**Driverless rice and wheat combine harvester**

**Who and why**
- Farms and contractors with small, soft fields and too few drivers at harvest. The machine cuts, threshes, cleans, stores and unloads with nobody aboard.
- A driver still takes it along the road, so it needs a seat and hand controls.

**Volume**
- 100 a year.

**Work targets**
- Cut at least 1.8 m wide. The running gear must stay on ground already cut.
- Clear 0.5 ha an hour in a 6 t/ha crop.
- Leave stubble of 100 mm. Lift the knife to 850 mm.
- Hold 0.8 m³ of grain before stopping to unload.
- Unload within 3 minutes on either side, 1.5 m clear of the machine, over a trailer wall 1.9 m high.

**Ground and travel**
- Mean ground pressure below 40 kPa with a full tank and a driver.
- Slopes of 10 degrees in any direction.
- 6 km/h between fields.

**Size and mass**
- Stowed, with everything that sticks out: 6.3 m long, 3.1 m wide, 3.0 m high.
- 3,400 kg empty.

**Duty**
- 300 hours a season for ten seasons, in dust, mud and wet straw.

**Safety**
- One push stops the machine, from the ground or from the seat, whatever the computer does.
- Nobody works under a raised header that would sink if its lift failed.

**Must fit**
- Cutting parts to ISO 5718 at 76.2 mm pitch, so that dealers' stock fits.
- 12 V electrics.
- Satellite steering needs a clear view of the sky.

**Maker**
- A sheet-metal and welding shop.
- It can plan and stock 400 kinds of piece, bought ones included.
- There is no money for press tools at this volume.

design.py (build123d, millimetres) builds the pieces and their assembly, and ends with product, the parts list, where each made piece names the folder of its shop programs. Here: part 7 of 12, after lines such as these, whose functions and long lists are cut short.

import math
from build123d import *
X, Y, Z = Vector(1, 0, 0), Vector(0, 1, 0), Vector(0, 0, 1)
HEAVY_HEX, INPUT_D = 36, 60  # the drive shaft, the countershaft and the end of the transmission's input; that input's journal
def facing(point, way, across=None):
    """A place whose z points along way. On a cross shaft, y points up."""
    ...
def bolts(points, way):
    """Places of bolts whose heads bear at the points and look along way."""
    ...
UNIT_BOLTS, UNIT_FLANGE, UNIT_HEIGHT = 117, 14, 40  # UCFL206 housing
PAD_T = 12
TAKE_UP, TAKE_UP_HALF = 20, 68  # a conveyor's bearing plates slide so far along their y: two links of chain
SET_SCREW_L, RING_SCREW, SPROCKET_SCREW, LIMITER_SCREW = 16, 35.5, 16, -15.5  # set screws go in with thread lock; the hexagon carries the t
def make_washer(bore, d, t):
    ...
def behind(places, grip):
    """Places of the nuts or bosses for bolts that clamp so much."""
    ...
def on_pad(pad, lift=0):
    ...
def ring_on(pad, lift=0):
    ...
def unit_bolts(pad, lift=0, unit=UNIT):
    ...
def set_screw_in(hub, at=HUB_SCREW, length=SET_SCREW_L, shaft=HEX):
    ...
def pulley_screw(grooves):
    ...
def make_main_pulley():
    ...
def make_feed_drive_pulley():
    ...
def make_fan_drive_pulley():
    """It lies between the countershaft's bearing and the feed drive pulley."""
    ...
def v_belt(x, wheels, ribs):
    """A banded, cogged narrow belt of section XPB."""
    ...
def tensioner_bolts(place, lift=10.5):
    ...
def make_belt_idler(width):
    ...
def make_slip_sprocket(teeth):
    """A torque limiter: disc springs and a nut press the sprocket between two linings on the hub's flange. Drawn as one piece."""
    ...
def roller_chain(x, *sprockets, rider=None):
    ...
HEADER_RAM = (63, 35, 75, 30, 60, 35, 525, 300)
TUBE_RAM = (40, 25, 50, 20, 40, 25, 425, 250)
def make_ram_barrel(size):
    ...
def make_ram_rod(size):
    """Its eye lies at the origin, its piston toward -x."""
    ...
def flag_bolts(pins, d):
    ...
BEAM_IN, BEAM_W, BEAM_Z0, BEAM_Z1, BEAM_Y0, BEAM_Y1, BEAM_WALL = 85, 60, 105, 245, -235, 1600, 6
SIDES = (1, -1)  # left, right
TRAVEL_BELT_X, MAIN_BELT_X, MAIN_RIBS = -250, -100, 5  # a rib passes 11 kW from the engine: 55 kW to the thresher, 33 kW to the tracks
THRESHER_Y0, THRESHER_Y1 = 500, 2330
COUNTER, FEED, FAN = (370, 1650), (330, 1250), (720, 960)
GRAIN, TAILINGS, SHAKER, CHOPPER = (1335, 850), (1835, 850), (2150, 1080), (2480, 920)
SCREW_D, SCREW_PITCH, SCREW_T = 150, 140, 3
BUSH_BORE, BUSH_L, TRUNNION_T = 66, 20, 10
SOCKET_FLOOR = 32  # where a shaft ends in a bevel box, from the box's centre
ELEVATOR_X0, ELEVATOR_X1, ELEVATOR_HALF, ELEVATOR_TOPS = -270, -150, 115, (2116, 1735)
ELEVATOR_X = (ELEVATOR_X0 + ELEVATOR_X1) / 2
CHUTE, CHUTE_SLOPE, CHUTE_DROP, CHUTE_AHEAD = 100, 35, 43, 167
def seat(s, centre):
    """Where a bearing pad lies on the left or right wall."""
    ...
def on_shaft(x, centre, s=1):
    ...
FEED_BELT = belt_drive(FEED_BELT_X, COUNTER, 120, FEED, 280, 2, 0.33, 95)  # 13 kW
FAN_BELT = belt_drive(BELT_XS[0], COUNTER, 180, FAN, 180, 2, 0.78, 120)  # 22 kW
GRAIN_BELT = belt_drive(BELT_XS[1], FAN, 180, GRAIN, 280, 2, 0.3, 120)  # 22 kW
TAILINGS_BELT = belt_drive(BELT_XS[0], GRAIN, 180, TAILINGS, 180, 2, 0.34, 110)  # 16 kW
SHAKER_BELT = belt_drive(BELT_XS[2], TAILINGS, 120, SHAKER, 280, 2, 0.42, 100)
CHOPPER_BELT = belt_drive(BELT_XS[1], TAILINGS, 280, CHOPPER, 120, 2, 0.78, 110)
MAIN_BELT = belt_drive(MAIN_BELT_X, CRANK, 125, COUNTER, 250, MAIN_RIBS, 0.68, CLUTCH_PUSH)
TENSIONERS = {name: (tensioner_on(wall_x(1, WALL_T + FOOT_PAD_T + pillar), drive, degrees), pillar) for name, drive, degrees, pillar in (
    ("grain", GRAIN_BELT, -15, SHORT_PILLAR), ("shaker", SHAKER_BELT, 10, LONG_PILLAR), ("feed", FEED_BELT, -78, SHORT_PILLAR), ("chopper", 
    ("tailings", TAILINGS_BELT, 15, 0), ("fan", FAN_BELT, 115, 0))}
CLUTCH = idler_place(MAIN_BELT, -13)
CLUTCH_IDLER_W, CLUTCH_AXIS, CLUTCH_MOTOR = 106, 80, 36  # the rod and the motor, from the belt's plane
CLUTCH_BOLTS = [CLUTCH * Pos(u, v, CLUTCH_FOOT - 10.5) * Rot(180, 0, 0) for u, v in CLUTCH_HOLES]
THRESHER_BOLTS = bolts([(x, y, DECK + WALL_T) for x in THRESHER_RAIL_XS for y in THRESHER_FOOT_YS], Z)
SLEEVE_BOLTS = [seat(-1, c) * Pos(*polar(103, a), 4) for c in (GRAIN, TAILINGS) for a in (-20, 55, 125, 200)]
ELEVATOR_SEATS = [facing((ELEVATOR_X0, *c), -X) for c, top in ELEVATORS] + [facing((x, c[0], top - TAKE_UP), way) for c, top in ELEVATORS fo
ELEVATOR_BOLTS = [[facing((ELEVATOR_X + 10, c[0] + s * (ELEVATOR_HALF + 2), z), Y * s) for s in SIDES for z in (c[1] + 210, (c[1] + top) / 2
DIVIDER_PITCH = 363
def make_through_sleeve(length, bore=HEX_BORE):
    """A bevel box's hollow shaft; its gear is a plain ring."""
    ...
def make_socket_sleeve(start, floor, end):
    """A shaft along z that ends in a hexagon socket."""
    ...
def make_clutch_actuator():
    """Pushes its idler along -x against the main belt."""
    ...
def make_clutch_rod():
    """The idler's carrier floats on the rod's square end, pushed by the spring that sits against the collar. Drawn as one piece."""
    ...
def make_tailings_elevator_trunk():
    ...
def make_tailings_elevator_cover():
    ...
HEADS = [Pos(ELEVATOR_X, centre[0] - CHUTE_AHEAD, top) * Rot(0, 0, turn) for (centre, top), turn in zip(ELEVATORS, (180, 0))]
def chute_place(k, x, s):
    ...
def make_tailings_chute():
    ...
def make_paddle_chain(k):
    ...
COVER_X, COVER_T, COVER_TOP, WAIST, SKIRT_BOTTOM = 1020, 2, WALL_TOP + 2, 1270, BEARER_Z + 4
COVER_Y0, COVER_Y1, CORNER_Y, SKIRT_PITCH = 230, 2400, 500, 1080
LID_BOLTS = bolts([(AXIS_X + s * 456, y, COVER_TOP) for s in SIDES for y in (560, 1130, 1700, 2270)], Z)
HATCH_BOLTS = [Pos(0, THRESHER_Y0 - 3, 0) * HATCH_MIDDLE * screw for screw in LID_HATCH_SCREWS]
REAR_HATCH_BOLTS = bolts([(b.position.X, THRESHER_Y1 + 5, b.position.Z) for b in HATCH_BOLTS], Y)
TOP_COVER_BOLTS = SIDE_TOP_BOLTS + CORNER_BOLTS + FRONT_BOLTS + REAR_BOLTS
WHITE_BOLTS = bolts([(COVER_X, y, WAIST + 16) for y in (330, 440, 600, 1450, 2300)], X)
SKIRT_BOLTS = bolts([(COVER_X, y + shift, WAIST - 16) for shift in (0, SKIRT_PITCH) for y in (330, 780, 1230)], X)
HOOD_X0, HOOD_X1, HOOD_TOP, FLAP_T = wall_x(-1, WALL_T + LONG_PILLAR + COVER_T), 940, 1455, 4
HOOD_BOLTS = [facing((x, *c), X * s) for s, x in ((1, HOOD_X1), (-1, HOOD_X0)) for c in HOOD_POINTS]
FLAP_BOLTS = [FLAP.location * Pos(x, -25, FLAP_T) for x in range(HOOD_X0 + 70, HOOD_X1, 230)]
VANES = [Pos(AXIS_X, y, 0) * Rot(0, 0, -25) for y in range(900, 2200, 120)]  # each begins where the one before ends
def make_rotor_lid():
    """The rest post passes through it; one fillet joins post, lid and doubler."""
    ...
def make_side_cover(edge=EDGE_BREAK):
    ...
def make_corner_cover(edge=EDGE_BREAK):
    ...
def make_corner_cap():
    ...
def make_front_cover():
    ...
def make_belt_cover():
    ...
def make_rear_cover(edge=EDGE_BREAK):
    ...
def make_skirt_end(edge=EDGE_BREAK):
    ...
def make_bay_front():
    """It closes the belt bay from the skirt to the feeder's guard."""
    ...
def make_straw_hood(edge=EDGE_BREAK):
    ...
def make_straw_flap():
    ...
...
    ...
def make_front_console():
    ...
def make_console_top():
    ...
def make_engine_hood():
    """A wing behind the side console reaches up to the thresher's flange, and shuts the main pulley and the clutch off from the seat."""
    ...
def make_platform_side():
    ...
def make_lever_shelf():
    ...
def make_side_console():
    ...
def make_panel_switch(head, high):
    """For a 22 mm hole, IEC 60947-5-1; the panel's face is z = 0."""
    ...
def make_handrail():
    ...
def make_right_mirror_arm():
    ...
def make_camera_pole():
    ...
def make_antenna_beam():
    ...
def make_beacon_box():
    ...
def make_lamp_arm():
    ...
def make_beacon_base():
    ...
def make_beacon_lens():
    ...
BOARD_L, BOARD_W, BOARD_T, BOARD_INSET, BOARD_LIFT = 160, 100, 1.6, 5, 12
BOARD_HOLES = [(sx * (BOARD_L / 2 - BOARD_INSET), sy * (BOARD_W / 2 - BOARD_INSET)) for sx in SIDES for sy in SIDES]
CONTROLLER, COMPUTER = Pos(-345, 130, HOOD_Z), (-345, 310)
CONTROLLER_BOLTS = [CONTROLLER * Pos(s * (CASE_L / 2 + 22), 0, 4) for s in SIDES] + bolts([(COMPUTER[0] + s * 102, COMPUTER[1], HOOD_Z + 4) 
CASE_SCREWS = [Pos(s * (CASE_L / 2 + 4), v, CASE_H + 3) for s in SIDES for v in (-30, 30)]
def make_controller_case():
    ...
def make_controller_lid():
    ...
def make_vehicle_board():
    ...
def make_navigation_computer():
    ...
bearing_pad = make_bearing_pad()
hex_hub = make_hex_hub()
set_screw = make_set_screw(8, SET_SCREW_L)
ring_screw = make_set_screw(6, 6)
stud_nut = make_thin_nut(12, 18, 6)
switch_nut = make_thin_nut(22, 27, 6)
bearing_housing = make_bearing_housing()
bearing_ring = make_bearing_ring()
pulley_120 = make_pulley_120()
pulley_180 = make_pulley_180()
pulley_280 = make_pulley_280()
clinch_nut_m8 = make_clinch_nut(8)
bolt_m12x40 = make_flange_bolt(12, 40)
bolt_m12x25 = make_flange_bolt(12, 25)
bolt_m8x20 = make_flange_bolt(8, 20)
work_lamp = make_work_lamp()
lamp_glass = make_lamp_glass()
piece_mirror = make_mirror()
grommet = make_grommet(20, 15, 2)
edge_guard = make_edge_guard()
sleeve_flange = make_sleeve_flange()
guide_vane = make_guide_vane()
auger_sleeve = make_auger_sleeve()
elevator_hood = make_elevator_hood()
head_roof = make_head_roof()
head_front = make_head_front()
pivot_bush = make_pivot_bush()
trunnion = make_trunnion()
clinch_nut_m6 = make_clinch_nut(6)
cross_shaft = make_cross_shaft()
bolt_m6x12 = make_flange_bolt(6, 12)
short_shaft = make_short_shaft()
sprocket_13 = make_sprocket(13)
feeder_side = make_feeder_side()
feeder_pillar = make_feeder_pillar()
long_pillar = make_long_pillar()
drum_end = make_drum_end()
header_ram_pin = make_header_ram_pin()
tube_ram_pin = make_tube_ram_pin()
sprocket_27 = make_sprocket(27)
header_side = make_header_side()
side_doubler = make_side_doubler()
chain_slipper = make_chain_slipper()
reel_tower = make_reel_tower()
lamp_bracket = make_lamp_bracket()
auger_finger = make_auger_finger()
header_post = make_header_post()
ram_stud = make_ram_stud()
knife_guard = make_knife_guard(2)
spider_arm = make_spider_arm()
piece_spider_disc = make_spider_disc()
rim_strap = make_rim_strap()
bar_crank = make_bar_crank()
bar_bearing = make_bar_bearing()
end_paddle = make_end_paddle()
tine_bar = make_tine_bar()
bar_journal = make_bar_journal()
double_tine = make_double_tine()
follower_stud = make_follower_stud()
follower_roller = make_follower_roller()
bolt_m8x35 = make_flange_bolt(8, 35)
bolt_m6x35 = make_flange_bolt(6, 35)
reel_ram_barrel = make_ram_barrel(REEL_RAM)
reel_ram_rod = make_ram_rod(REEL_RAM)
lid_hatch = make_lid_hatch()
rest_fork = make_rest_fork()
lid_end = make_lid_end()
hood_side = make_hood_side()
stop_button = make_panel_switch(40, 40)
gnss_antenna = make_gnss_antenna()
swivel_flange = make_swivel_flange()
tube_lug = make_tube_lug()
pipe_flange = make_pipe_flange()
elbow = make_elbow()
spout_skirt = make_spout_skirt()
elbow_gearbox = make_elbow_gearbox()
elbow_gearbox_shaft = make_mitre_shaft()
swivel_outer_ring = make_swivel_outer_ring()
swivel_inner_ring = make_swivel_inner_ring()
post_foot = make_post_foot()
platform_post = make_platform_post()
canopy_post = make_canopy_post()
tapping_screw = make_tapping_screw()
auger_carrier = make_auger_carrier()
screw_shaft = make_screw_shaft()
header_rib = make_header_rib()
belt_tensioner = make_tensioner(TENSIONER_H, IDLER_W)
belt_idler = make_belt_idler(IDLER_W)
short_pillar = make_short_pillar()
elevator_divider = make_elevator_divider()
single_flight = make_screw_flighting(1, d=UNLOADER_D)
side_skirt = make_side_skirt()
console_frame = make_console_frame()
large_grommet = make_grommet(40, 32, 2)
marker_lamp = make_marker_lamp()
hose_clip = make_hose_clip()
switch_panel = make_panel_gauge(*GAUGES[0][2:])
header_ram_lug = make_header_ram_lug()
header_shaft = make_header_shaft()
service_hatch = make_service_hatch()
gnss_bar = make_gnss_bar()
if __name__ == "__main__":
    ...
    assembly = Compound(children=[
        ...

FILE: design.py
        Location() * make_tailings_elevator_trunk(),  # Tailings elevator trunk-1
        *[place * clinch_nut_m6 for place in behind(ELEVATOR_BOLTS[1], 5)],  # Clinch nut M6
        seat(-1, TAILINGS) * auger_sleeve,  # Auger sleeve-2
        seat(-1, TAILINGS) * sleeve_flange,  # Sleeve flange-2
        *[Pos(0, *TAILINGS) * Pos(0, 0, DIVIDER_PITCH * k) * elevator_divider for k in range(2)],  # Elevator divider
        Pos(0, TAILINGS[0], ELEVATOR_TOPS[1]) * elevator_hood,  # Elevator hood-2
        *[place * bolt_m6x12 for place in SLEEVE_BOLTS[4:8]],  # Bolt M6x12
        on_pad(ELEVATOR_SEATS[5]) * bearing_housing,  # Bearing housing-13
        ring_on(ELEVATOR_SEATS[5]) * bearing_ring,  # Bearing ring-13
        *[place * bolt_m12x25 for place in unit_bolts(ELEVATOR_SEATS[5])],  # Bolt M12x25
        on_shaft(ELEVATOR_X0 - PAD_T - UNIT_HEIGHT, (TAILINGS[0], ELEVATOR_TOPS[1] - TAKE_UP)) * short_shaft,  # Short shaft-2
        on_shaft(ELEVATOR_X, TAILINGS) * sprocket_13,  # Sprocket 13-3
        set_screw_in(ring_on(ELEVATOR_SEATS[5]), RING_SCREW, 6) * ring_screw,  # Ring screw-15
        set_screw_in(on_shaft(ELEVATOR_X, TAILINGS), SPROCKET_SCREW) * set_screw,  # Set screw-12
        on_shaft(ELEVATOR_X, (TAILINGS[0], ELEVATOR_TOPS[1] - TAKE_UP)) * sprocket_13,  # Sprocket 13-4
        set_screw_in(on_shaft(ELEVATOR_X, (TAILINGS[0], ELEVATOR_TOPS[1] - TAKE_UP)), SPROCKET_SCREW) * set_screw,  # Set screw-13
        Location() * make_paddle_chain(1),  # Tailings paddle chain-1
        Location() * make_tailings_elevator_cover(),  # Tailings elevator cover-1
        ELEVATOR_SEATS[1] * bearing_pad,  # Bearing pad-11
        HEADS[1] * head_roof,  # Head roof-2
        Pos(0, -CHUTE / 2 - 1.5, 0) * HEADS[1] * head_front,  # Head front-2
        chute_place(1, ELEVATOR_X1, 1) * make_tailings_chute(),  # Tailings chute-1
        *[place * bolt_m6x12 for place in ELEVATOR_BOLTS[1]],  # Bolt M6x12
        on_pad(ELEVATOR_SEATS[1]) * bearing_housing,  # Bearing housing-14
        ring_on(ELEVATOR_SEATS[1]) * bearing_ring,  # Bearing ring-14
        *[place * bolt_m12x25 for place in unit_bolts(ELEVATOR_SEATS[1])],  # Bolt M12x25
        set_screw_in(ring_on(ELEVATOR_SEATS[1]), RING_SCREW, 6) * ring_screw,  # Ring screw-16
        on_pad(ELEVATOR_SEATS[4]) * bearing_housing,  # Bearing housing-15
        ring_on(ELEVATOR_SEATS[4]) * bearing_ring,  # Bearing ring-15
        *[place * bolt_m12x25 for place in unit_bolts(ELEVATOR_SEATS[4])],  # Bolt M12x25
        set_screw_in(ring_on(ELEVATOR_SEATS[4]), RING_SCREW, 6) * ring_screw,  # Ring screw-17
        CLUTCH * make_clutch_actuator(),  # Clutch actuator-1
        CLUTCH * make_clutch_rod(),  # Clutch rod-1
        CLUTCH * make_belt_idler(CLUTCH_IDLER_W),  # Clutch idler-1
        *[place * bolt_m8x20 for place in CLUTCH_BOLTS],  # Bolt M8x20
        on_shaft(MAIN_BELT_X, COUNTER, -1) * make_main_pulley(),  # Main pulley-1
        set_screw_in(on_shaft(MAIN_BELT_X, COUNTER, -1), pulley_screw(MAIN_RIBS), shaft=HEAVY_HEX) * set_screw,  # Set screw-14
        Location() * make_feeder_floor(),  # Feeder floor-1
        *[Pos(x, 0, 0) * feeder_side for x in (FEEDER_X0, FEEDER_X1 - FEEDER_T)],  # Feeder side
        *[place * clinch_nut_m6 for place in behind(FEEDER_LID_BOLTS, 3 + FEEDER_T)],  # Clinch nut M6
        Location() * make_feeder_flange(),  # Feeder flange-1
        Location() * make_ram_beam(),  # Ram beam-1
        *[FLOOR.location * Plane((x, EYE_UNDER_FLOOR.Y, -RAM_BEAM_T), -Y, X).location * header_ram_lug for x in RAM_LUG_XS],  # Header ram lug
        *[place * pivot_bush for place in [on_shaft(FEEDER_X1, FEED), on_shaft(FEEDER_X0, FEED, -1)]],  # Pivot bush
        *[on_shaft(FEEDER_X1, c) * feeder_pillar for c in GUARD_PILLARS],  # Feeder pillar
        Location() * make_feeder_drum(),  # Feeder drum-1
        *[place * drum_end for place in [on_shaft(x, DRUM) for x in (SLAT_CHAIN_XS[0] + 6, SLAT_CHAIN_XS[1] - 16)]],  # Drum end
        *[on_shaft(x, DRUM, -s) * sprocket_27 for x, s in zip(SLAT_CHAIN_XS, SIDES)],  # Sprocket 27
        on_shaft(FEEDER_X0 - PAD_T - UNIT_HEIGHT, DRUM) * make_drum_shaft(),  # Drum shaft-1
        *[set_screw_in(on_shaft(x, DRUM, -s), SPROCKET_SCREW) * set_screw for x, s in zip(SLAT_CHAIN_XS, SIDES)],  # Set screw
        on_pad(DRUM_SEATS[0]) * bearing_housing,  # Bearing housing-16
        ring_on(DRUM_SEATS[0]) * bearing_ring,  # Bearing ring-16
        *[place * bolt_m12x25 for place in unit_bolts(DRUM_SEATS[0])],  # Bolt M12x25
        set_screw_in(ring_on(DRUM_SEATS[0]), RING_SCREW, 6) * ring_screw,  # Ring screw-18
        on_pad(DRUM_SEATS[1]) * bearing_housing,  # Bearing housing-17
        ring_on(DRUM_SEATS[1]) * bearing_ring,  # Bearing ring-17
        *[place * bolt_m12x25 for place in unit_bolts(DRUM_SEATS[1])],  # Bolt M12x25
        set_screw_in(ring_on(DRUM_SEATS[1]), RING_SCREW, 6) * ring_screw,  # Ring screw-19
        *[on_pad(seat(s, FEED)) * trunnion for s in SIDES],  # Trunnion
        *[on_shaft(x, FEED, -s) * sprocket_27 for x, s in zip(SLAT_CHAIN_XS, SIDES)],  # Sprocket 27
        on_shaft(-40, FEED) * cross_shaft,  # Cross shaft-3
        *[set_screw_in(on_shaft(x, FEED, -s), SPROCKET_SCREW) * set_screw for x, s in zip(SLAT_CHAIN_XS, SIDES)],  # Set screw
        on_pad(seat(1, FEED), TRUNNION_T) * bearing_housing,  # Bearing housing-18
        ring_on(seat(1, FEED), TRUNNION_T) * bearing_ring,  # Bearing ring-18
        *[place * bolt_m12x40 for place in unit_bolts(seat(1, FEED), TRUNNION_T)],  # Bolt M12x40
        set_screw_in(ring_on(seat(1, FEED), TRUNNION_T), RING_SCREW, 6) * ring_screw,  # Ring screw-20
        on_pad(seat(-1, FEED), TRUNNION_T) * bearing_housing,  # Bearing housing-19
        ring_on(seat(-1, FEED), TRUNNION_T) * bearing_ring,  # Bearing ring-19
        *[place * bolt_m12x40 for place in unit_bolts(seat(-1, FEED), TRUNNION_T)],  # Bolt M12x40
        set_screw_in(ring_on(seat(-1, FEED), TRUNNION_T), RING_SCREW, 6) * ring_screw,  # Ring screw-21
        *[place * bolt_m8x20 for place in THRESHER_BOLTS],  # Bolt M8x20
        Location() * v_belt(*MAIN_BELT),  # Main belt-1
        Location() * make_slat_chain(),  # Slat chain-1
        Location() * make_feeder_lid(),  # Feeder lid-1
        *[place * clinch_nut_m6 for place in behind(FEEDER_HATCH_BOLTS + FEEDER_GUARD_BOLTS, 5)],  # Clinch nut M6
        *[place * bolt_m6x12 for place in FEEDER_LID_BOLTS],  # Bolt M6x12
        Location() * make_feeder_hatch(),  # Feeder hatch-1
        *[place * bolt_m6x12 for place in FEEDER_HATCH_BOLTS],  # Bolt M6x12
        HEADER_RAM_PLACES[0] * make_ram_barrel(HEADER_RAM),  # Header ram barrel-1
        HEADER_RAM_PLACES[1] * make_ram_rod(HEADER_RAM),  # Header ram rod-1
        HEADER_PINS[0] * header_ram_pin,  # Header ram pin-1
        HEADER_PINS[1] * header_ram_pin,  # Header ram pin-2
        *[place * bolt_m8x20 for place in flag_bolts(HEADER_PINS, HEADER_RAM[3])],  # Bolt M8x20
        on_shaft(HEADER_CHAIN_X, FEED) * sprocket_27,  # Sprocket 27-5
        set_screw_in(on_shaft(HEADER_CHAIN_X, FEED), SPROCKET_SCREW) * set_screw,  # Set screw-19
        Location() * make_header_trough(),  # Header trough-1
        *[Pos(x, 0, 0) * header_side for x in (HALF_CUT, -HALF_CUT - SIDE_T)],  # Header side
        *[place * clinch_nut_m6 for place in behind(DIVIDER_BOLTS, 2 + SIDE_T)],  # Clinch nut M6
        Location() * make_header_beam(),  # Header beam-1
        Location() * make_trough_beam(),  # Trough beam-1
        Location() * make_cutter_beam(),  # Cutter beam-1
        Pos(FLANGE_BOLTS[0].position.X, 2 * HEADER_BACK + PAD_T, 0) * Rot(0, 0, 180) * header_post,  # Header post-1
        Pos(FLANGE_BOLTS[2].position.X, 0, 0) * header_post,  # Header post-2
        *[Pos(x, 0, 0) * reel_tower for x in (TOWER_X, -TOWER_X - TOWER_T)],  # Reel tower
        *[place * bearing_pad for place in [AUGER_SEATS[0], JACK_SEATS[0], header_seat(-1, JACK)]],  # Bearing pad
        Pos(JACK_BRACKET_X, 0, 0) * header_rib,  # Header rib-1
        *[Pos(x, 0, 0) * side_doubler for x in (HALF_CUT + SIDE_T, -HALF_CUT - SIDE_T - DOUBLER_T)],  # Side doubler
        KNIFE_SEAT * bearing_pad,  # Bearing pad-15
        Location() * make_lever_bracket(),  # Lever bracket-1
        SLIPPERS[0][0] * short_pillar,  # Short pillar-1
        SLIPPERS[1][0] * long_pillar,  # Long pillar-3
        *[on_shaft(s * (HALF_CUT + SIDE_T), REEL_RAM_BASE, s) * ram_stud for s in SIDES],  # Ram stud
        *[on_shaft(HALF_CUT + SIDE_T, c) * long_pillar for c in CHAIN_COVER_PILLARS],  # Long pillar
        *[Pos(x, 0, 0) * lamp_bracket for x in HEAD_LAMP_XS],  # Lamp bracket
        Location() * make_left_mirror_arm(),  # Left mirror arm-1
        *[place * knife_guard for place in GUARDS[:-1]],  # Knife guard
        *[place * bolt_m8x20 for place in KNIFE_GUARD_BOLTS],  # Bolt M8x20
        Location() * make_auger_drum(),  # Auger drum-1
        on_shaft(-AUGER_HALF + 15, AUGER) * Rot(0, 0, 170) * make_long_auger_flight(),  # Long auger flight-1
        on_shaft(625, AUGER) * Rot(0, 0, -15) * make_short_auger_flight(),  # Short auger flight-1
        *[place * auger_finger for place in FINGERS],  # Auger finger
        on_shaft(AUGER_HALF - PAD_T, AUGER) * auger_carrier,  # Auger carrier-1
        AUGER_HUB * hex_hub,  # Hex hub-5
        on_shaft(AUGER_STUB_X, AUGER) * short_shaft,  # Short shaft-3
        set_screw_in(AUGER_HUB) * set_screw,  # Set screw-20
        on_pad(AUGER_SEATS[0]) * bearing_housing,  # Bearing housing-20
        ring_on(AUGER_SEATS[0]) * bearing_ring,  # Bearing ring-20
        *[place * bolt_m12x25 for place in unit_bolts(AUGER_SEATS[0])],  # Bolt M12x25
        set_screw_in(ring_on(AUGER_SEATS[0]), RING_SCREW, 6) * ring_screw,  # Ring screw-22
        on_pad(FINGER_SEATS[0]) * bearing_housing,  # Bearing housing-21
        ring_on(FINGER_SEATS[0]) * bearing_ring,  # Bearing ring-21
        *[place * bolt_m12x25 for place in ANCHOR_BOLTS],  # Bolt M12x25
        set_screw_in(ring_on(FINGER_SEATS[0]), RING_SCREW, 6) * ring_screw,  # Ring screw-23
        Location() * make_knife_gearbox(),  # Knife gearbox-1
        on_shaft(KNIFE_BOX_X, JACK) * make_through_sleeve(78),  # Knife gearbox input-1
        facing((KNIFE_BOX_X, *JACK), -Y) * make_socket_sleeve(23.1, SOCKET_FLOOR, 84),  # Knife gearbox output-1
        *[place * bolt_m12x25 for place in KNIFE_BOX_BOLTS],  # Bolt M12x25
        KNIFE_HUB * make_knife_shaft(),  # Knife shaft-1
        on_pad(KNIFE_SEAT) * bearing_housing,  # Bearing housing-22
        ring_on(KNIFE_SEAT) * bearing_ring,  # Bearing ring-22
        *[place * bolt_m12x25 for place in unit_bolts(KNIFE_SEAT)],  # Bolt M12x25
        set_screw_in(ring_on(KNIFE_SEAT), RING_SCREW, 6) * ring_screw,  # Ring screw-24
        KNIFE_HUB * make_knife_crank(),  # Knife crank-1
        KNIFE_HUB * hex_hub,  # Hex hub-6
        *[set_screw_in(hub) * set_screw for hub in [KNIFE_HUB]],  # Set screw
        Location() * make_knife(),  # Knife-1
        Location() * make_knife_lever(),  # Knife lever-1
        LEVER_PINS[0] * follower_stud,  # Follower stud-1
        LEVER_PINS[0] * follower_roller,  # Follower roller-1
        LEVER_PINS[1] * make_shoulder_screw(16),  # Lever pin-1
        LEVER_PINS[1] * Pos(0, 0, LEVER_PLAY) * make_washer(*LEVER_BUSH),  # Lever bush-1
        LEVER_PINS[2] * follower_stud,  # Follower stud-2
        LEVER_PINS[2] * follower_roller,  # Follower roller-2
        on_pad(JACK_SEATS[1]) * bearing_housing,  # Bearing housing-23
        ring_on(JACK_SEATS[1]) * Rot(0, 0, 120) * bearing_ring,  # Bearing ring-23
        *[place * bolt_m12x25 for place in unit_bolts(JACK_SEATS[1])],  # Bolt M12x25
        on_shaft(HEADER_CHAIN_X, JACK) * sprocket_27,  # Sprocket 27-6
        on_shaft(REEL_CHAIN_XS[0] - 20, JACK) * header_shaft,  # Header shaft-1
        on_pad(JACK_SEATS[0]) * bearing_housing,  # Bearing housing-24
        ring_on(JACK_SEATS[0]) * bearing_ring,  # Bearing ring-24
        *[place * bolt_m12x25 for place in unit_bolts(JACK_SEATS[0])],  # Bolt M12x25
        set_screw_in(ring_on(JACK_SEATS[1]) * Rot(0, 0, 120), RING_SCREW, 6) * ring_screw,  # Ring screw-25
        set_screw_in(on_shaft(HEADER_CHAIN_X, JACK), SPROCKET_SCREW) * set_screw,  # Set screw-22
        set_screw_in(ring_on(JACK_SEATS[0]), RING_SCREW, 6) * ring_screw,  # Ring screw-26
        *[on_shaft(x, JACK) * sprocket_13 for x in (AUGER_CHAIN_X, REEL_CHAIN_XS[0])],  # Sprocket 13
        *[set_screw_in(on_shaft(x, JACK), SPROCKET_SCREW) * set_screw for x in (AUGER_CHAIN_X, REEL_CHAIN_XS[0])],  # Set screw
        on_shaft(AUGER_CHAIN_X, AUGER) * make_slip_sprocket(37),  # Slip sprocket 37-1
        set_screw_in(on_shaft(AUGER_CHAIN_X, AUGER), LIMITER_SCREW) * set_screw,  # Set screw-25
        Location() * roller_chain(AUGER_CHAIN_X, (JACK, 13, 1), (AUGER, 37, 1)),  # Auger chain-1
        on_pillar(0) * chain_slipper,  # Chain slipper-1
        on_pillar(0, 2 * SLIPPER_T) * bolt_m8x35,  # Bolt M8x35-1
        Location() * make_chain_cover(),  # Chain cover-1
        *[on_shaft(CHAIN_COVER_X, c) * bolt_m8x20 for c in CHAIN_COVER_PILLARS],  # Bolt M8x20
        Location() * make_left_divider(),  # Left divider-1
        Location() * make_left_divider_skirt(),  # Left divider skirt-1
        Location() * make_right_divider(),  # Right divider-1
        Location() * make_right_divider_skirt(),  # Right divider skirt-1
        Location() * make_knife_hoop(),  # Knife hoop-1
        *[place * bolt_m6x12 for place in DIVIDER_BOLTS],  # Bolt M6x12
        *[Pos(x, HEADER_BACK - 28, BEAM_TOP + 82) * work_lamp for x in HEAD_LAMP_XS],  # Work lamp
        *[Pos(x, HEADER_BACK - 28, BEAM_TOP + 82) * lamp_glass for x in HEAD_LAMP_XS],  # Lamp glass
        *[place * bolt_m8x20 for place in bolts([(x, HEADER_BACK - 28, BEAM_TOP + 78) for x in HEAD_LAMP_XS], -Z)],  # Bolt M8x20
        Location() * make_pivot_bar(),  # Pivot bar-1
        Location() * make_left_reel_arm(),  # Left reel arm-1
        Location() * make_right_reel_arm(),  # Right reel arm-1
        *[place * header_ram_lug for place in ARM_LUGS],  # Header ram lug
        *[place * bearing_pad for place in REEL_SEATS],  # Bearing pad
        *[on_shaft(s * (HALF_CUT + SIDE_T), REEL_RAM_EYE, s) * ram_stud for s in SIDES],  # Ram stud
        *[on_shaft(-ARM_X - ARM_WEB, c, -1) * long_pillar for c in REEL_GUARD_PILLARS],  # Long pillar
        *[on_shaft(BEAM_W - ARM_X, c) * follower_stud for c in FOLLOWERS],  # Follower stud
        *[on_shaft(BEAM_W - ARM_X, c) * follower_roller for c in FOLLOWERS],  # Follower roller
        REEL_SHIFT * make_reel_tube(),  # Reel tube-1
        *[frame[0] * piece_spider_disc for frame in SPOKES[:2]],  # Spider disc
        *[place * hex_hub for place in REEL_HUBS],  # Hex hub
        *[place * spider_arm for place in SPOKES[0] + SPOKES[1]],  # Spider arm
        *[place * bar_bearing for place in SPOKES[0] + SPOKES[1]],  # Bar bearing
        *[place * rim_strap for place in STRAPS[0] + STRAPS[1]],  # Rim strap
        BAR_PLACES[0] * tine_bar,  # Tine bar-1
        BAR_PLACES[0] * bar_crank,  # Bar crank-1
        BAR_PLACES[0] * bar_journal,  # Bar journal-1
        BAR_PLACES[1] * tine_bar,  # Tine bar-2
        BAR_PLACES[1] * bar_crank,  # Bar crank-2
        BAR_PLACES[1] * bar_journal,  # Bar journal-2
        BAR_PLACES[2] * tine_bar,  # Tine bar-3
        BAR_PLACES[2] * bar_crank,  # Bar crank-3
        BAR_PLACES[2] * bar_journal,  # Bar journal-3
        BAR_PLACES[3] * tine_bar,  # Tine bar-4
        BAR_PLACES[3] * bar_crank,  # Bar crank-4
        BAR_PLACES[3] * bar_journal,  # Bar journal-4
        BAR_PLACES[4] * tine_bar,  # Tine bar-5
        BAR_PLACES[4] * bar_crank,  # Bar crank-5
        BAR_PLACES[4] * bar_journal,  # Bar journal-5
        *[bar * Pos(x, 0, 0) * end_paddle for bar in BAR_PLACES for x in PADDLE_XS],  # End paddle
        *[bar * b * bolt_m6x35 for bar in BAR_PLACES for b in PADDLE_BOLTS],  # Bolt M6x35
        *[bar * Pos(x, 0, 0) * double_tine for bar in BAR_PLACES for x in TINE_XS],  # Double tine
        *[bar * b * bolt_m6x35 for bar in BAR_PLACES for b in TINE_BOLTS],  # Bolt M6x35
        SPOKES[2][0] * make_control_ring(),  # Control ring-1
        *[place * spider_arm for place in SPOKES[2]],  # Spider arm
        *[place * bar_bearing for place in SPOKES[2]],  # Bar bearing
        *[bar * JOURNAL_BOLT * bolt_m6x35 for bar in BAR_PLACES],  # Bolt M6x35
        *[place * rim_strap for place in STRAPS[2]],  # Rim strap
        on_shaft(REEL_CHAIN_XS[1] - 22, REEL) * header_shaft,  # Header shaft-2
        *[set_screw_in(hub) * set_screw for hub in REEL_HUBS],  # Set screw
        on_pad(REEL_SEATS[0]) * bearing_housing,  # Bearing housing-25
        ring_on(REEL_SEATS[0]) * bearing_ring,  # Bearing ring-25
        *[place * bolt_m12x25 for place in unit_bolts(REEL_SEATS[0])],  # Bolt M12x25
        set_screw_in(ring_on(REEL_SEATS[0]), RING_SCREW, 6) * ring_screw,  # Ring screw-27
        on_pad(REEL_SEATS[1]) * bearing_housing,  # Bearing housing-26
        ring_on(REEL_SEATS[1]) * bearing_ring,  # Bearing ring-26
        *[place * bolt_m12x25 for place in unit_bolts(REEL_SEATS[1])],  # Bolt M12x25
        set_screw_in(ring_on(REEL_SEATS[1]), RING_SCREW, 6) * ring_screw,  # Ring screw-28
        on_shaft(REEL_CHAIN_XS[1], REEL) * make_slip_sprocket(46),  # Slip sprocket 46-1
        set_screw_in(on_shaft(REEL_CHAIN_XS[1], REEL), LIMITER_SCREW) * set_screw,  # Set screw-28
        on_shaft(PIVOT_BAR_HALF, ARM_PIVOT) * make_pivot_bolt(),  # Pivot bolt-1
        on_shaft(-PIVOT_BAR_HALF, ARM_PIVOT, -1) * make_pivot_bolt(116.8),  # Idler stud-1
        on_shaft(REEL_CHAIN_XS[0], ARM_PIVOT, -1) * make_double_sprocket(),  # Double sprocket-1
        REEL_RAM_PLACES[0][0] * reel_ram_barrel,  # Reel ram barrel-1
        REEL_RAM_PLACES[0][1] * reel_ram_rod,  # Reel ram rod-1
        REEL_RAM_PLACES[1][0] * reel_ram_barrel,  # Reel ram barrel-2
        REEL_RAM_PLACES[1][1] * reel_ram_rod,  # Reel ram rod-2
        *[place * Pos(0, 0, LARGE_WASHER[2]) * bolt_m6x12 for place in STUD_ENDS],  # Bolt M6x12
        Location() * roller_chain(REEL_CHAIN_XS[0], (JACK, 13, 1), (ARM_PIVOT, 35, -1)),  # Idler chain-1
        on_pillar(1) * chain_slipper,  # Chain slipper-2
        on_pillar(1, 2 * SLIPPER_T) * bolt_m8x35,  # Bolt M8x35-2
        Location() * roller_chain(REEL_CHAIN_XS[1], *REEL_CHAIN, rider=REEL_RIDER),  # Reel chain-1
        Location() * make_reel_guard(),  # Reel guard-1
        Location() * make_reel_guard_rim(),  # Reel guard rim-1
        *[on_shaft(REEL_GUARD_X, c, -1) * bolt_m8x20 for c in REEL_GUARD_PILLARS],  # Bolt M8x20
        LEFT_MIRROR * piece_mirror,  # Mirror-1
        *[place * bolt_m12x25 for place in FLANGE_BOLTS],  # Bolt M12x25
        Location() * roller_chain(HEADER_CHAIN_X, *HEADER_CHAIN, rider=HEADER_RIDER),  # Header chain-1
        Location() * make_feeder_guard(),  # Feeder guard-1
        *[place * bolt_m6x12 for place in FEEDER_GUARD_BOLTS],  # Bolt M6x12
        *[on_shaft(GUARD_X, c) * bolt_m8x20 for c in GUARD_PILLARS],  # Bolt M8x20
        TENSIONERS["grain"][0] * belt_tensioner,  # Belt tensioner-2
        TENSIONERS["grain"][0] * belt_idler,  # Belt idler-2
        *[place * bolt_m8x20 for place in tensioner_bolts(TENSIONERS["grain"][0])],  # Bolt M8x20
        on_shaft(GRAIN_BELT[0], FAN) * pulley_180,  # Pulley 180-1
        set_screw_in(on_shaft(GRAIN_BELT[0], FAN), pulley_screw(2)) * set_screw,  # Set screw-29
        on_shaft(GRAIN_BELT[0], GRAIN) * pulley_280,  # Pulley 280-1
        set_screw_in(on_shaft(GRAIN_BELT[0], GRAIN), pulley_screw(2)) * set_screw,  # Set screw-30
        Location() * v_belt(*GRAIN_BELT),  # Grain belt-1
        TENSIONERS["shaker"][0] * belt_tensioner,  # Belt tensioner-3
        TENSIONERS["shaker"][0] * belt_idler,  # Belt idler-3
        *[place * bolt_m8x20 for place in tensioner_bolts(TENSIONERS["shaker"][0])],  # Bolt M8x20
        on_shaft(SHAKER_BELT[0], TAILINGS) * pulley_120,  # Pulley 120-1
        set_screw_in(on_shaft(SHAKER_BELT[0], TAILINGS), pulley_screw(2)) * set_screw,  # Set screw-31
        on_shaft(SHAKER_BELT[0], SHAKER) * pulley_280,  # Pulley 280-2
        set_screw_in(on_shaft(SHAKER_BELT[0], SHAKER), pulley_screw(2)) * set_screw,  # Set screw-32
        Location() * v_belt(*SHAKER_BELT),  # Shaker belt-1
        TENSIONERS["feed"][0] * belt_tensioner,  # Belt tensioner-4
        TENSIONERS["feed"][0] * belt_idler,  # Belt idler-4

        *[place * bolt_m8x20 for place in tensioner_bolts(TENSIONERS["feed"][0])],  # Bolt M8x20
        on_shaft(FEED_BELT[0], COUNTER) * make_feed_drive_pulley(),  # Feed drive pulley-1
        set_screw_in(on_shaft(FEED_BELT[0], COUNTER), pulley_screw(2), shaft=HEAVY_HEX) * set_screw,  # Set screw-33
        on_shaft(FEED_BELT[0], FEED) * pulley_280,  # Pulley 280-3
        set_screw_in(on_shaft(FEED_BELT[0], FEED), pulley_screw(2)) * set_screw,  # Set screw-34
        Location() * v_belt(*FEED_BELT),  # Feed belt-1
        TENSIONERS["chopper"][0] * belt_tensioner,  # Belt tensioner-5
        TENSIONERS["chopper"][0] * belt_idler,  # Belt idler-5
        *[place * bolt_m8x20 for place in tensioner_bolts(TENSIONERS["chopper"][0])],  # Bolt M8x20
        on_shaft(CHOPPER_BELT[0], TAILINGS) * pulley_280,  # Pulley 280-4
        set_screw_in(on_shaft(CHOPPER_BELT[0], TAILINGS), pulley_screw(2)) * set_screw,  # Set screw-35
        on_shaft(CHOPPER_BELT[0], CHOPPER) * pulley_120,  # Pulley 120-2
        set_screw_in(on_shaft(CHOPPER_BELT[0], CHOPPER), pulley_screw(2)) * set_screw,  # Set screw-36
        Location() * v_belt(*CHOPPER_BELT),  # Chopper belt-1
        TENSIONERS["tailings"][0] * belt_tensioner,  # Belt tensioner-6
        TENSIONERS["tailings"][0] * belt_idler,  # Belt idler-6
        *[place * bolt_m8x20 for place in tensioner_bolts(TENSIONERS["tailings"][0])],  # Bolt M8x20
        on_shaft(TAILINGS_BELT[0], GRAIN) * pulley_180,  # Pulley 180-2
        set_screw_in(on_shaft(TAILINGS_BELT[0], GRAIN), pulley_screw(2)) * set_screw,  # Set screw-37
        on_shaft(TAILINGS_BELT[0], TAILINGS) * pulley_180,  # Pulley 180-3
        set_screw_in(on_shaft(TAILINGS_BELT[0], TAILINGS), pulley_screw(2)) * set_screw,  # Set screw-38
        Location() * v_belt(*TAILINGS_BELT),  # Tailings belt-1
        TENSIONERS["fan"][0] * belt_tensioner,  # Belt tensioner-7
        TENSIONERS["fan"][0] * belt_idler,  # Belt idler-7
        *[place * bolt_m8x20 for place in tensioner_bolts(TENSIONERS["fan"][0])],  # Bolt M8x20
        on_shaft(FAN_BELT[0], COUNTER, -1) * make_fan_drive_pulley(),  # Fan drive pulley-1
        on_shaft(FAN_BELT[0], FAN) * pulley_180,  # Pulley 180-4
        set_screw_in(on_shaft(FAN_BELT[0], FAN), pulley_screw(2)) * set_screw,  # Set screw-39
        Location() * v_belt(*FAN_BELT),  # Fan belt-1
        Location() * make_rotor_lid(),  # Rotor lid-1
        *[place * guide_vane for place in VANES],  # Guide vane
        *[Pos(0, y, 0) * lid_end for y in (THRESHER_Y0, THRESHER_Y1 + 3)],  # Lid end
        *[place * clinch_nut_m6 for place in behind(HATCH_BOLTS + REAR_HATCH_BOLTS, 5)],  # Clinch nut M6
        REST_DOUBLER * reel_tower,  # Reel tower-3
        REST * make_rest_post(),  # Rest post-1
        *[REST * Pos(dx, 0, 0) * rest_fork for dx in (-25, 25)],  # Rest fork
        *[place * bolt_m6x12 for place in LID_BOLTS],  # Bolt M6x12
        Pos(0, THRESHER_Y0 - 3, 0) * lid_hatch,  # Lid hatch-1
        Pos(0, THRESHER_Y1 + 5, 0) * lid_hatch,  # Lid hatch-2
        *[place * bolt_m6x12 for place in HATCH_BOLTS + REAR_HATCH_BOLTS],  # Bolt M6x12
        Pos(GNSS[1]) * gnss_antenna,  # GNSS antenna-1
        Location() * make_straw_hood(),  # Straw hood-1
        *[place * clinch_nut_m6 for place in behind(FLAP_BOLTS, FLAP_T + 3)],  # Clinch nut M6
        *[Pos(x, 0, 0) * hood_side for x in (HOOD_X0, HOOD_X1 - COVER_T)],  # Hood side
        *[place * bolt_m8x20 for place in HOOD_BOLTS],  # Bolt M8x20
        Location() * make_straw_flap(),  # Straw flap-1
        *[place * bolt_m6x12 for place in FLAP_BOLTS],  # Bolt M6x12
        Location() * side_skirt,  # Side skirt-1
        Pos(0, COVER_Y0 + 12, 0) * make_bay_front(),  # Bay front-1
        Pos(0, SKIRT_PITCH, 0) * side_skirt,  # Side skirt-2
        Pos(0, COVER_Y1, 0) * make_skirt_end(),  # Skirt end-1
        *[place * bolt_m8x20 for place in SKIRT_BOLTS],  # Bolt M8x20
        Location() * make_side_cover(),  # Side cover-1
        Location() * make_corner_cover(),  # Corner cover-1
        Location() * make_corner_cap(),  # Corner cap-1
        BEACON_BOX * make_beacon_box(),  # Beacon box-1
        BEACON_BOX * make_lamp_arm(),  # Lamp arm-1
        BEACON_BOX * grommet,  # Grommet-1
        BEACON_BOX * Pos(0, 0, BEACON_BOX_H) * make_beacon_base(),  # Beacon base-1
        BEACON_BOX * Pos(0, 0, BEACON_BOX_H) * make_beacon_lens(),  # Beacon lens-1
        BEACON_BOX * facing((0, 0, BEACON_BOX_H - 3), -Z) * stud_nut,  # Stud nut-3
        GROUND_STOPS[0] * stop_button,  # Stop button-1
        behind(GROUND_STOPS[:1], COVER_T)[0] * switch_nut,  # Switch nut-1
        Pos(BEACON[0] + LAMP_ARM_X, LAMP_ARM_Y, COVER_TOP + 23) * work_lamp,  # Work lamp-3
        Pos(BEACON[0] + LAMP_ARM_X, LAMP_ARM_Y, COVER_TOP + 23) * lamp_glass,  # Lamp glass-3
        facing((BEACON[0] + LAMP_ARM_X, LAMP_ARM_Y, COVER_TOP + 18), -Z) * bolt_m8x20,  # Bolt M8x20-110
        Location() * make_front_cover(),  # Front cover-1
        Location() * make_belt_cover(),  # Belt cover-1
        Location() * make_rear_cover(),  # Rear cover-1
        *[place * bolt_m8x20 for place in WHITE_BOLTS],  # Bolt M8x20
        *[place * bolt_m6x12 for place in TOP_COVER_BOLTS],  # Bolt M6x12
        Location() * make_tank_rear(),  # Tank rear-1
        *[place * clinch_nut_m6 for place in behind(TANK_LID_BOLTS[3:], 6)],  # Clinch nut M6
        *[place * clinch_nut_m8 for place in behind(BRACE_BOLTS, 3 + FLANGE_T)],  # Clinch nut M8
        Location() * make_tank_right_side(),  # Tank right side-1
        Location() * make_tank_left_side(),  # Tank left side-1
        Location() * make_screw_shield(),  # Screw shield-1
        Location() * make_tank_front(),  # Tank front-1
        *[place * clinch_nut_m6 for place in behind(TANK_LID_BOLTS[:3], 6)],  # Clinch nut M6
        MOTOR_SEAT * bearing_pad,  # Bearing pad-18
        TANK_SHAFT * Pos(0, 0, TANK_Y1 + 3) * make_tank_outlet(),  # Tank outlet-1
        PIPE_JOINTS[0] * pipe_flange,  # Pipe flange-1
        Location() * make_cleaner_shelf(),  # Cleaner shelf-1
        on_pad(MOTOR_SEAT) * make_unloader_motor(),  # Unloader motor-1
        TANK_SHAFT * Pos(0, 0, TANK_Y0 - 3 - PAD_T) * make_socket_sleeve(-74.9, PAD_T - 67, 8),  # Unloader motor shaft-1
        *[place * bolt_m12x25 for place in unit_bolts(MOTOR_SEAT)],  # Bolt M12x25
        TANK_SHAFT * Pos(0, 0, TANK_Y0 - 70) * make_tank_screw_shaft(),  # Tank screw shaft-1
        Location() * make_tank_lid(),  # Tank lid-1
        *[place * clinch_nut_m6 for place in behind(TANK_HATCH_BOLTS, 5)],  # Clinch nut M6
        *[place * bolt_m6x12 for place in TANK_LID_BOLTS],  # Bolt M6x12
        TANK_HATCH * service_hatch,  # Service hatch-1
        *[place * bolt_m6x12 for place in TANK_HATCH_BOLTS],  # Bolt M6x12
        Pos(-1030, TANK_Y0 + 50, TANK_TOP + 6) * marker_lamp,  # Marker lamp-1
        *[place * bolt_m8x20 for place in TANK_BOLTS],  # Bolt M8x20
        Location() * make_air_cleaner(),  # Air cleaner-1
        *[place * bolt_m8x20 for place in CLEANER_BOLTS],  # Bolt M8x20
        Pos(AIR_CLEANER) * Pos(0, 65, 185) * make_precleaner(),  # Precleaner-1
        Pos(AIR_CLEANER) * facing((0, -7, 50), -Y) * hose_clip,  # Hose clip-1
        Location() * make_intake_hose(),  # Intake hose-1
        ELBOWS[0] * elbow,  # Elbow-1
        COLUMN_SHAFT * Pos(0, 0, TANK_SCREW_Z + LEG) * make_lower_column(),  # Lower column-1
        PIPE_JOINTS[0] * Rot(0, 0, 45) * Pos(0, 0, -FLANGE_T) * pipe_flange,  # Pipe flange-2
        Location() * make_column_saddle(),  # Column saddle-1
        Location() * make_column_plate(),  # Column plate-1
        ELBOWS[0] * elbow_gearbox,  # Elbow gearbox-1
        TANK_SHAFT * Pos(0, 0, COLUMN[1]) * Rot(180, 0, 0) * elbow_gearbox_shaft,  # Elbow gearbox shaft-1
        COLUMN_SHAFT * Pos(0, 0, TANK_SCREW_Z) * elbow_gearbox_shaft,  # Elbow gearbox shaft-2
        *[ELBOWS[0] * b * bolt_m8x35 for b in ELBOW_BOLTS],  # Bolt M8x35
        Location() * make_slew_motor(),  # Slew motor-1
        Pos(*PINION, 0) * make_slew_motor_shaft(),  # Slew motor shaft-1
        *[place * bolt_m8x20 for place in SLEW_MOTOR_BOLTS],  # Bolt M8x20
        SLEW_RING * swivel_outer_ring,  # Swivel outer ring-1
        SLEW_RING * swivel_inner_ring,  # Swivel inner ring-1
        *[SLEW_RING * b * bolt_m8x20 for b in RING_BOLTS[0]],  # Bolt M8x20
        *[place * bolt_m8x20 for place in PIPE_BOLTS[0]],  # Bolt M8x20
        *[place * bolt_m8x20 for place in COLUMN_BOLTS],  # Bolt M8x20
        *[place * bolt_m8x20 for place in BRACE_BOLTS],  # Bolt M8x20
        COLUMN_SHAFT * Pos(0, 0, TANK_SCREW_Z + SOCKET_FLOOR) * screw_shaft,  # Screw shaft-3
        Pos(*PINION, GEAR_Z - 1.5) * make_slew_pinion(),  # Slew pinion-1
        PINION_HUB * hex_hub,  # Hex hub-9
        *[set_screw_in(hub) * set_screw for hub in [PINION_HUB]],  # Set screw
        COLUMN_SHAFT * Pos(0, 0, GEAR_Z + GEAR_T) * make_upper_column(),  # Upper column-1
        Pos(*COLUMN, GEAR_Z) * make_ring_gear(),  # Ring gear-1
        ELBOWS[1] * elbow,  # Elbow-2
        LIFT_RING * Pos(0, 0, -FLANGE_T) * swivel_flange,  # Swivel flange-1
        TURRET * make_ram_shelf(),  # Ram shelf-1
        TURRET * make_shelf_gusset(),  # Shelf gusset-1
        *[TURRET * facing((TUBE_RAM_BASE[0], TUBE_OFFSET + dy, SHELF_Z), Y) * tube_lug for dy in (-25, 13)],  # Tube lug
        ELBOWS[1] * elbow_gearbox,  # Elbow gearbox-2
        COLUMN_SHAFT * Pos(0, 0, TUBE_Z) * Rot(180, 0, 0) * elbow_gearbox_shaft,  # Elbow gearbox shaft-3
        LINK_SHAFT * elbow_gearbox_shaft,  # Elbow gearbox shaft-4
        *[ELBOWS[1] * b * bolt_m8x35 for b in ELBOW_BOLTS],  # Bolt M8x35
        LIFT_RING * swivel_outer_ring,  # Swivel outer ring-2
        LIFT_RING * swivel_inner_ring,  # Swivel inner ring-2
        *[LIFT_RING * b * bolt_m8x20 for b in RING_BOLTS[0]],  # Bolt M8x20
        LINK_SHAFT * Pos(0, 0, SOCKET_FLOOR) * short_shaft,  # Short shaft-4
        LINK_SHAFT * Pos(0, 0, (TUBE_OFFSET - SCREW_PITCH - SCREW_T) / 2) * single_flight,  # Single flight-1
        ELBOWS[2] * elbow,  # Elbow-3
        LIFT_RING * Pos(0, 0, RING_H + RING_STEP) * swivel_flange,  # Swivel flange-2
        TUBE_SHAFT * Pos(0, 0, LEG) * make_inner_tube(),  # Inner tube-1
        TUBE_SHAFT * Pos(0, 0, LEG + 10) * make_tube_sleeve(),  # Tube sleeve-1
        PIPE_JOINTS[1] * Rot(0, 0, 45) * Pos(0, 0, -FLANGE_T) * pipe_flange,  # Pipe flange-3
        *[BOOM * Plane((TUBE_RAM_EYE[0], dy, -TUBE_LUG_Z), X, Y).location * tube_lug for dy in (-25, 13)],  # Tube lug
        ELBOWS[2] * elbow_gearbox,  # Elbow gearbox-3
        LINK_SHAFT * Pos(0, 0, TUBE_OFFSET) * Rot(180, 0, 0) * elbow_gearbox_shaft,  # Elbow gearbox shaft-5
        TUBE_SHAFT * elbow_gearbox_shaft,  # Elbow gearbox shaft-6
        *[ELBOWS[2] * b * bolt_m8x35 for b in ELBOW_BOLTS],  # Bolt M8x35
        *[TUBE_SHAFT * Pos(0, 0, x) * screw_shaft for x in SCREW_STARTS],  # Screw shaft
        TUBE_SHAFT * Pos(0, 0, TUBE_JOINT + FLANGE_T) * make_outer_tube(),  # Outer tube-1
        PIPE_JOINTS[1] * pipe_flange,  # Pipe flange-4
        BOOM * Pos(SPOUT_X0 - 3, 0, 0) * make_spout_back(),  # Spout back-1
        BOOM * make_spout_hood(),  # Spout hood-1
        *[place * clinch_nut_m6 for place in behind([BOOM * b for b in NOSE_BOLTS + SPOUT_SKIRT_BOLTS], 5)],  # Clinch nut M6
        BOOM * Pos(SPOUT_X1, 0, 0) * make_spout_front(),  # Spout front-1
        SPOUT_SEAT * bearing_pad,  # Bearing pad-19
        BOOM * Pos(2100, 0, 0) * make_upper_duct(),  # Upper duct-1
        BOOM * Pos(2650, 0, 0) * Rot(180, 0, 0) * make_lower_duct(),  # Lower duct-1
        BOOM * make_spout_rib(),  # Spout rib-1
        on_pad(SPOUT_SEAT) * bearing_housing,  # Bearing housing-27
        ring_on(SPOUT_SEAT) * Rot(0, 0, 180) * bearing_ring,  # Bearing ring-27
        *[place * bolt_m12x25 for place in unit_bolts(SPOUT_SEAT)],  # Bolt M12x25
        *[place * bolt_m8x20 for place in PIPE_BOLTS[1]],  # Bolt M8x20
        set_screw_in(ring_on(SPOUT_SEAT) * Rot(0, 0, 180), RING_SCREW, 6) * ring_screw,  # Ring screw-29
        BOOM * make_spout_nose(),  # Spout nose-1
        BOOM * make_nose_top(),  # Nose top-1
        BOOM * Pos(SPOUT_X1 + 19, 0, NOSE_TOP + 2) * grommet,  # Grommet-2
        BOOM * make_spout_camera(),  # Spout camera-1
        *[BOOM * b * bolt_m6x12 for b in SPOUT_CAMERA_BOLTS],  # Bolt M6x12
        *[place * spout_skirt for place in [BOOM, BOOM * Pos(SPOUT_X0 + SPOUT_X1, 0, 0) * Rot(0, 0, 180)]],  # Spout skirt
        *[BOOM * b * bolt_m6x12 for b in NOSE_BOLTS + SPOUT_SKIRT_BOLTS],  # Bolt M6x12
        *[LIFT_RING * b * Pos(0, 0, FLANGE_T) * bolt_m8x20 for b in RING_BOLTS[1]],  # Bolt M8x20
        *[SLEW_RING * b * Pos(0, 0, GEAR_T) * bolt_m8x35 for b in RING_BOLTS[1]],  # Bolt M8x35
        TUBE_RAM_PLACES[0] * make_ram_barrel(TUBE_RAM),  # Tube ram barrel-1
        TUBE_RAM_PLACES[1] * make_ram_rod(TUBE_RAM),  # Tube ram rod-1
        TUBE_PINS[0] * tube_ram_pin,  # Tube ram pin-1
        TUBE_PINS[1] * tube_ram_pin,  # Tube ram pin-2
        *[place * bolt_m8x20 for place in flag_bolts(TUBE_PINS, TUBE_RAM[3])],  # Bolt M8x20
        Location() * make_platform_floor(),  # Platform floor-1
        *[foot * Pos(0, 0, 6) * platform_post for foot in FEET],  # Platform post
        *[place * post_foot for place in FEET],  # Post foot
        Location() * make_engine_hood(),  # Engine hood-1
        *[place * clinch_nut_m6 for place in behind(SEAT_BOLTS + CONTROLLER_BOLTS, 7)],  # Clinch nut M6
        Location() * make_front_console(),  # Front console-1
        Location() * make_console_top(),  # Console top-1
        *[place * clinch_nut_m6 for place in behind(JOYSTICK_BOLTS, 7)],  # Clinch nut M6
        Location() * make_platform_side(),  # Platform side-1
        Location() * make_lever_shelf(),  # Lever shelf-1
        *[place * clinch_nut_m6 for place in behind(LEVER_BOLTS, 7)],  # Clinch nut M6
        Location() * make_side_console(),  # Side console-1
        BOX_FLIP * console_frame,  # Console frame-1
        Location() * console_frame,  # Console frame-2
        *[place * clinch_nut_m6 for place in behind(BOX_LID_BOLTS, 5)],  # Clinch nut M6
        *[Pos(x, CANOPY_POST_Y, HOOD_Z) * canopy_post for x in CANOPY_POST_XS],  # Canopy post
        Location() * gnss_bar,  # GNSS bar-1
        Pos(BEAM_POST_X, CANOPY_POST_Y, BEAM_UPPER - CANOPY_POST_L) * canopy_post,  # Canopy post-3
        Location() * make_camera_pole(),  # Camera pole-1
        Location() * make_antenna_beam(),  # Antenna beam-1
        Location() * make_handrail(),  # Handrail-1
        Location() * make_right_mirror_arm(),  # Right mirror arm-1
        LOOM_WINDOWS[0] * edge_guard,  # Edge guard-1
        LOOM_WINDOWS[1] * edge_guard,  # Edge guard-2
        Pos(*MAST_HOLE, HOOD_Z - 0.5) * large_grommet,  # Large grommet-1
        CONTROLLER * make_controller_case(),  # Controller case-1
        CONTROLLER * Pos(0, 0, BOARD_LIFT) * make_vehicle_board(),  # Vehicle board-1
        *[CONTROLLER * Pos(*hole, BOARD_LIFT + BOARD_T) * tapping_screw for hole in BOARD_HOLES],  # Tapping screw
        CONTROLLER * make_controller_lid(),  # Controller lid-1
        *[CONTROLLER * screw * tapping_screw for screw in CASE_SCREWS],  # Tapping screw
        Pos(*COMPUTER, HOOD_Z) * make_navigation_computer(),  # Navigation computer-1
        *[place * bolt_m6x12 for place in CONTROLLER_BOLTS],  # Bolt M6x12
        Pos(GAUGES[0][0], BOX_Y0, GAUGES[0][1]) * switch_panel,  # Switch panel-1
        Pos(GAUGES[1][0], BOX_Y0, GAUGES[1][1]) * Rot(0, 90, 0) * switch_panel,  # Switch panel-2
        facing((KEY_SWITCH[0], BOX_Y0, KEY_SWITCH[1]), -Y) * make_panel_switch(20, 28),  # Key switch-1
        facing((KEY_SWITCH[0], BOX_Y0, KEY_SWITCH[1]), -Y) * Pos(0, 0, -2) * Rot(180, 0, 0) * switch_nut,  # Switch nut-2
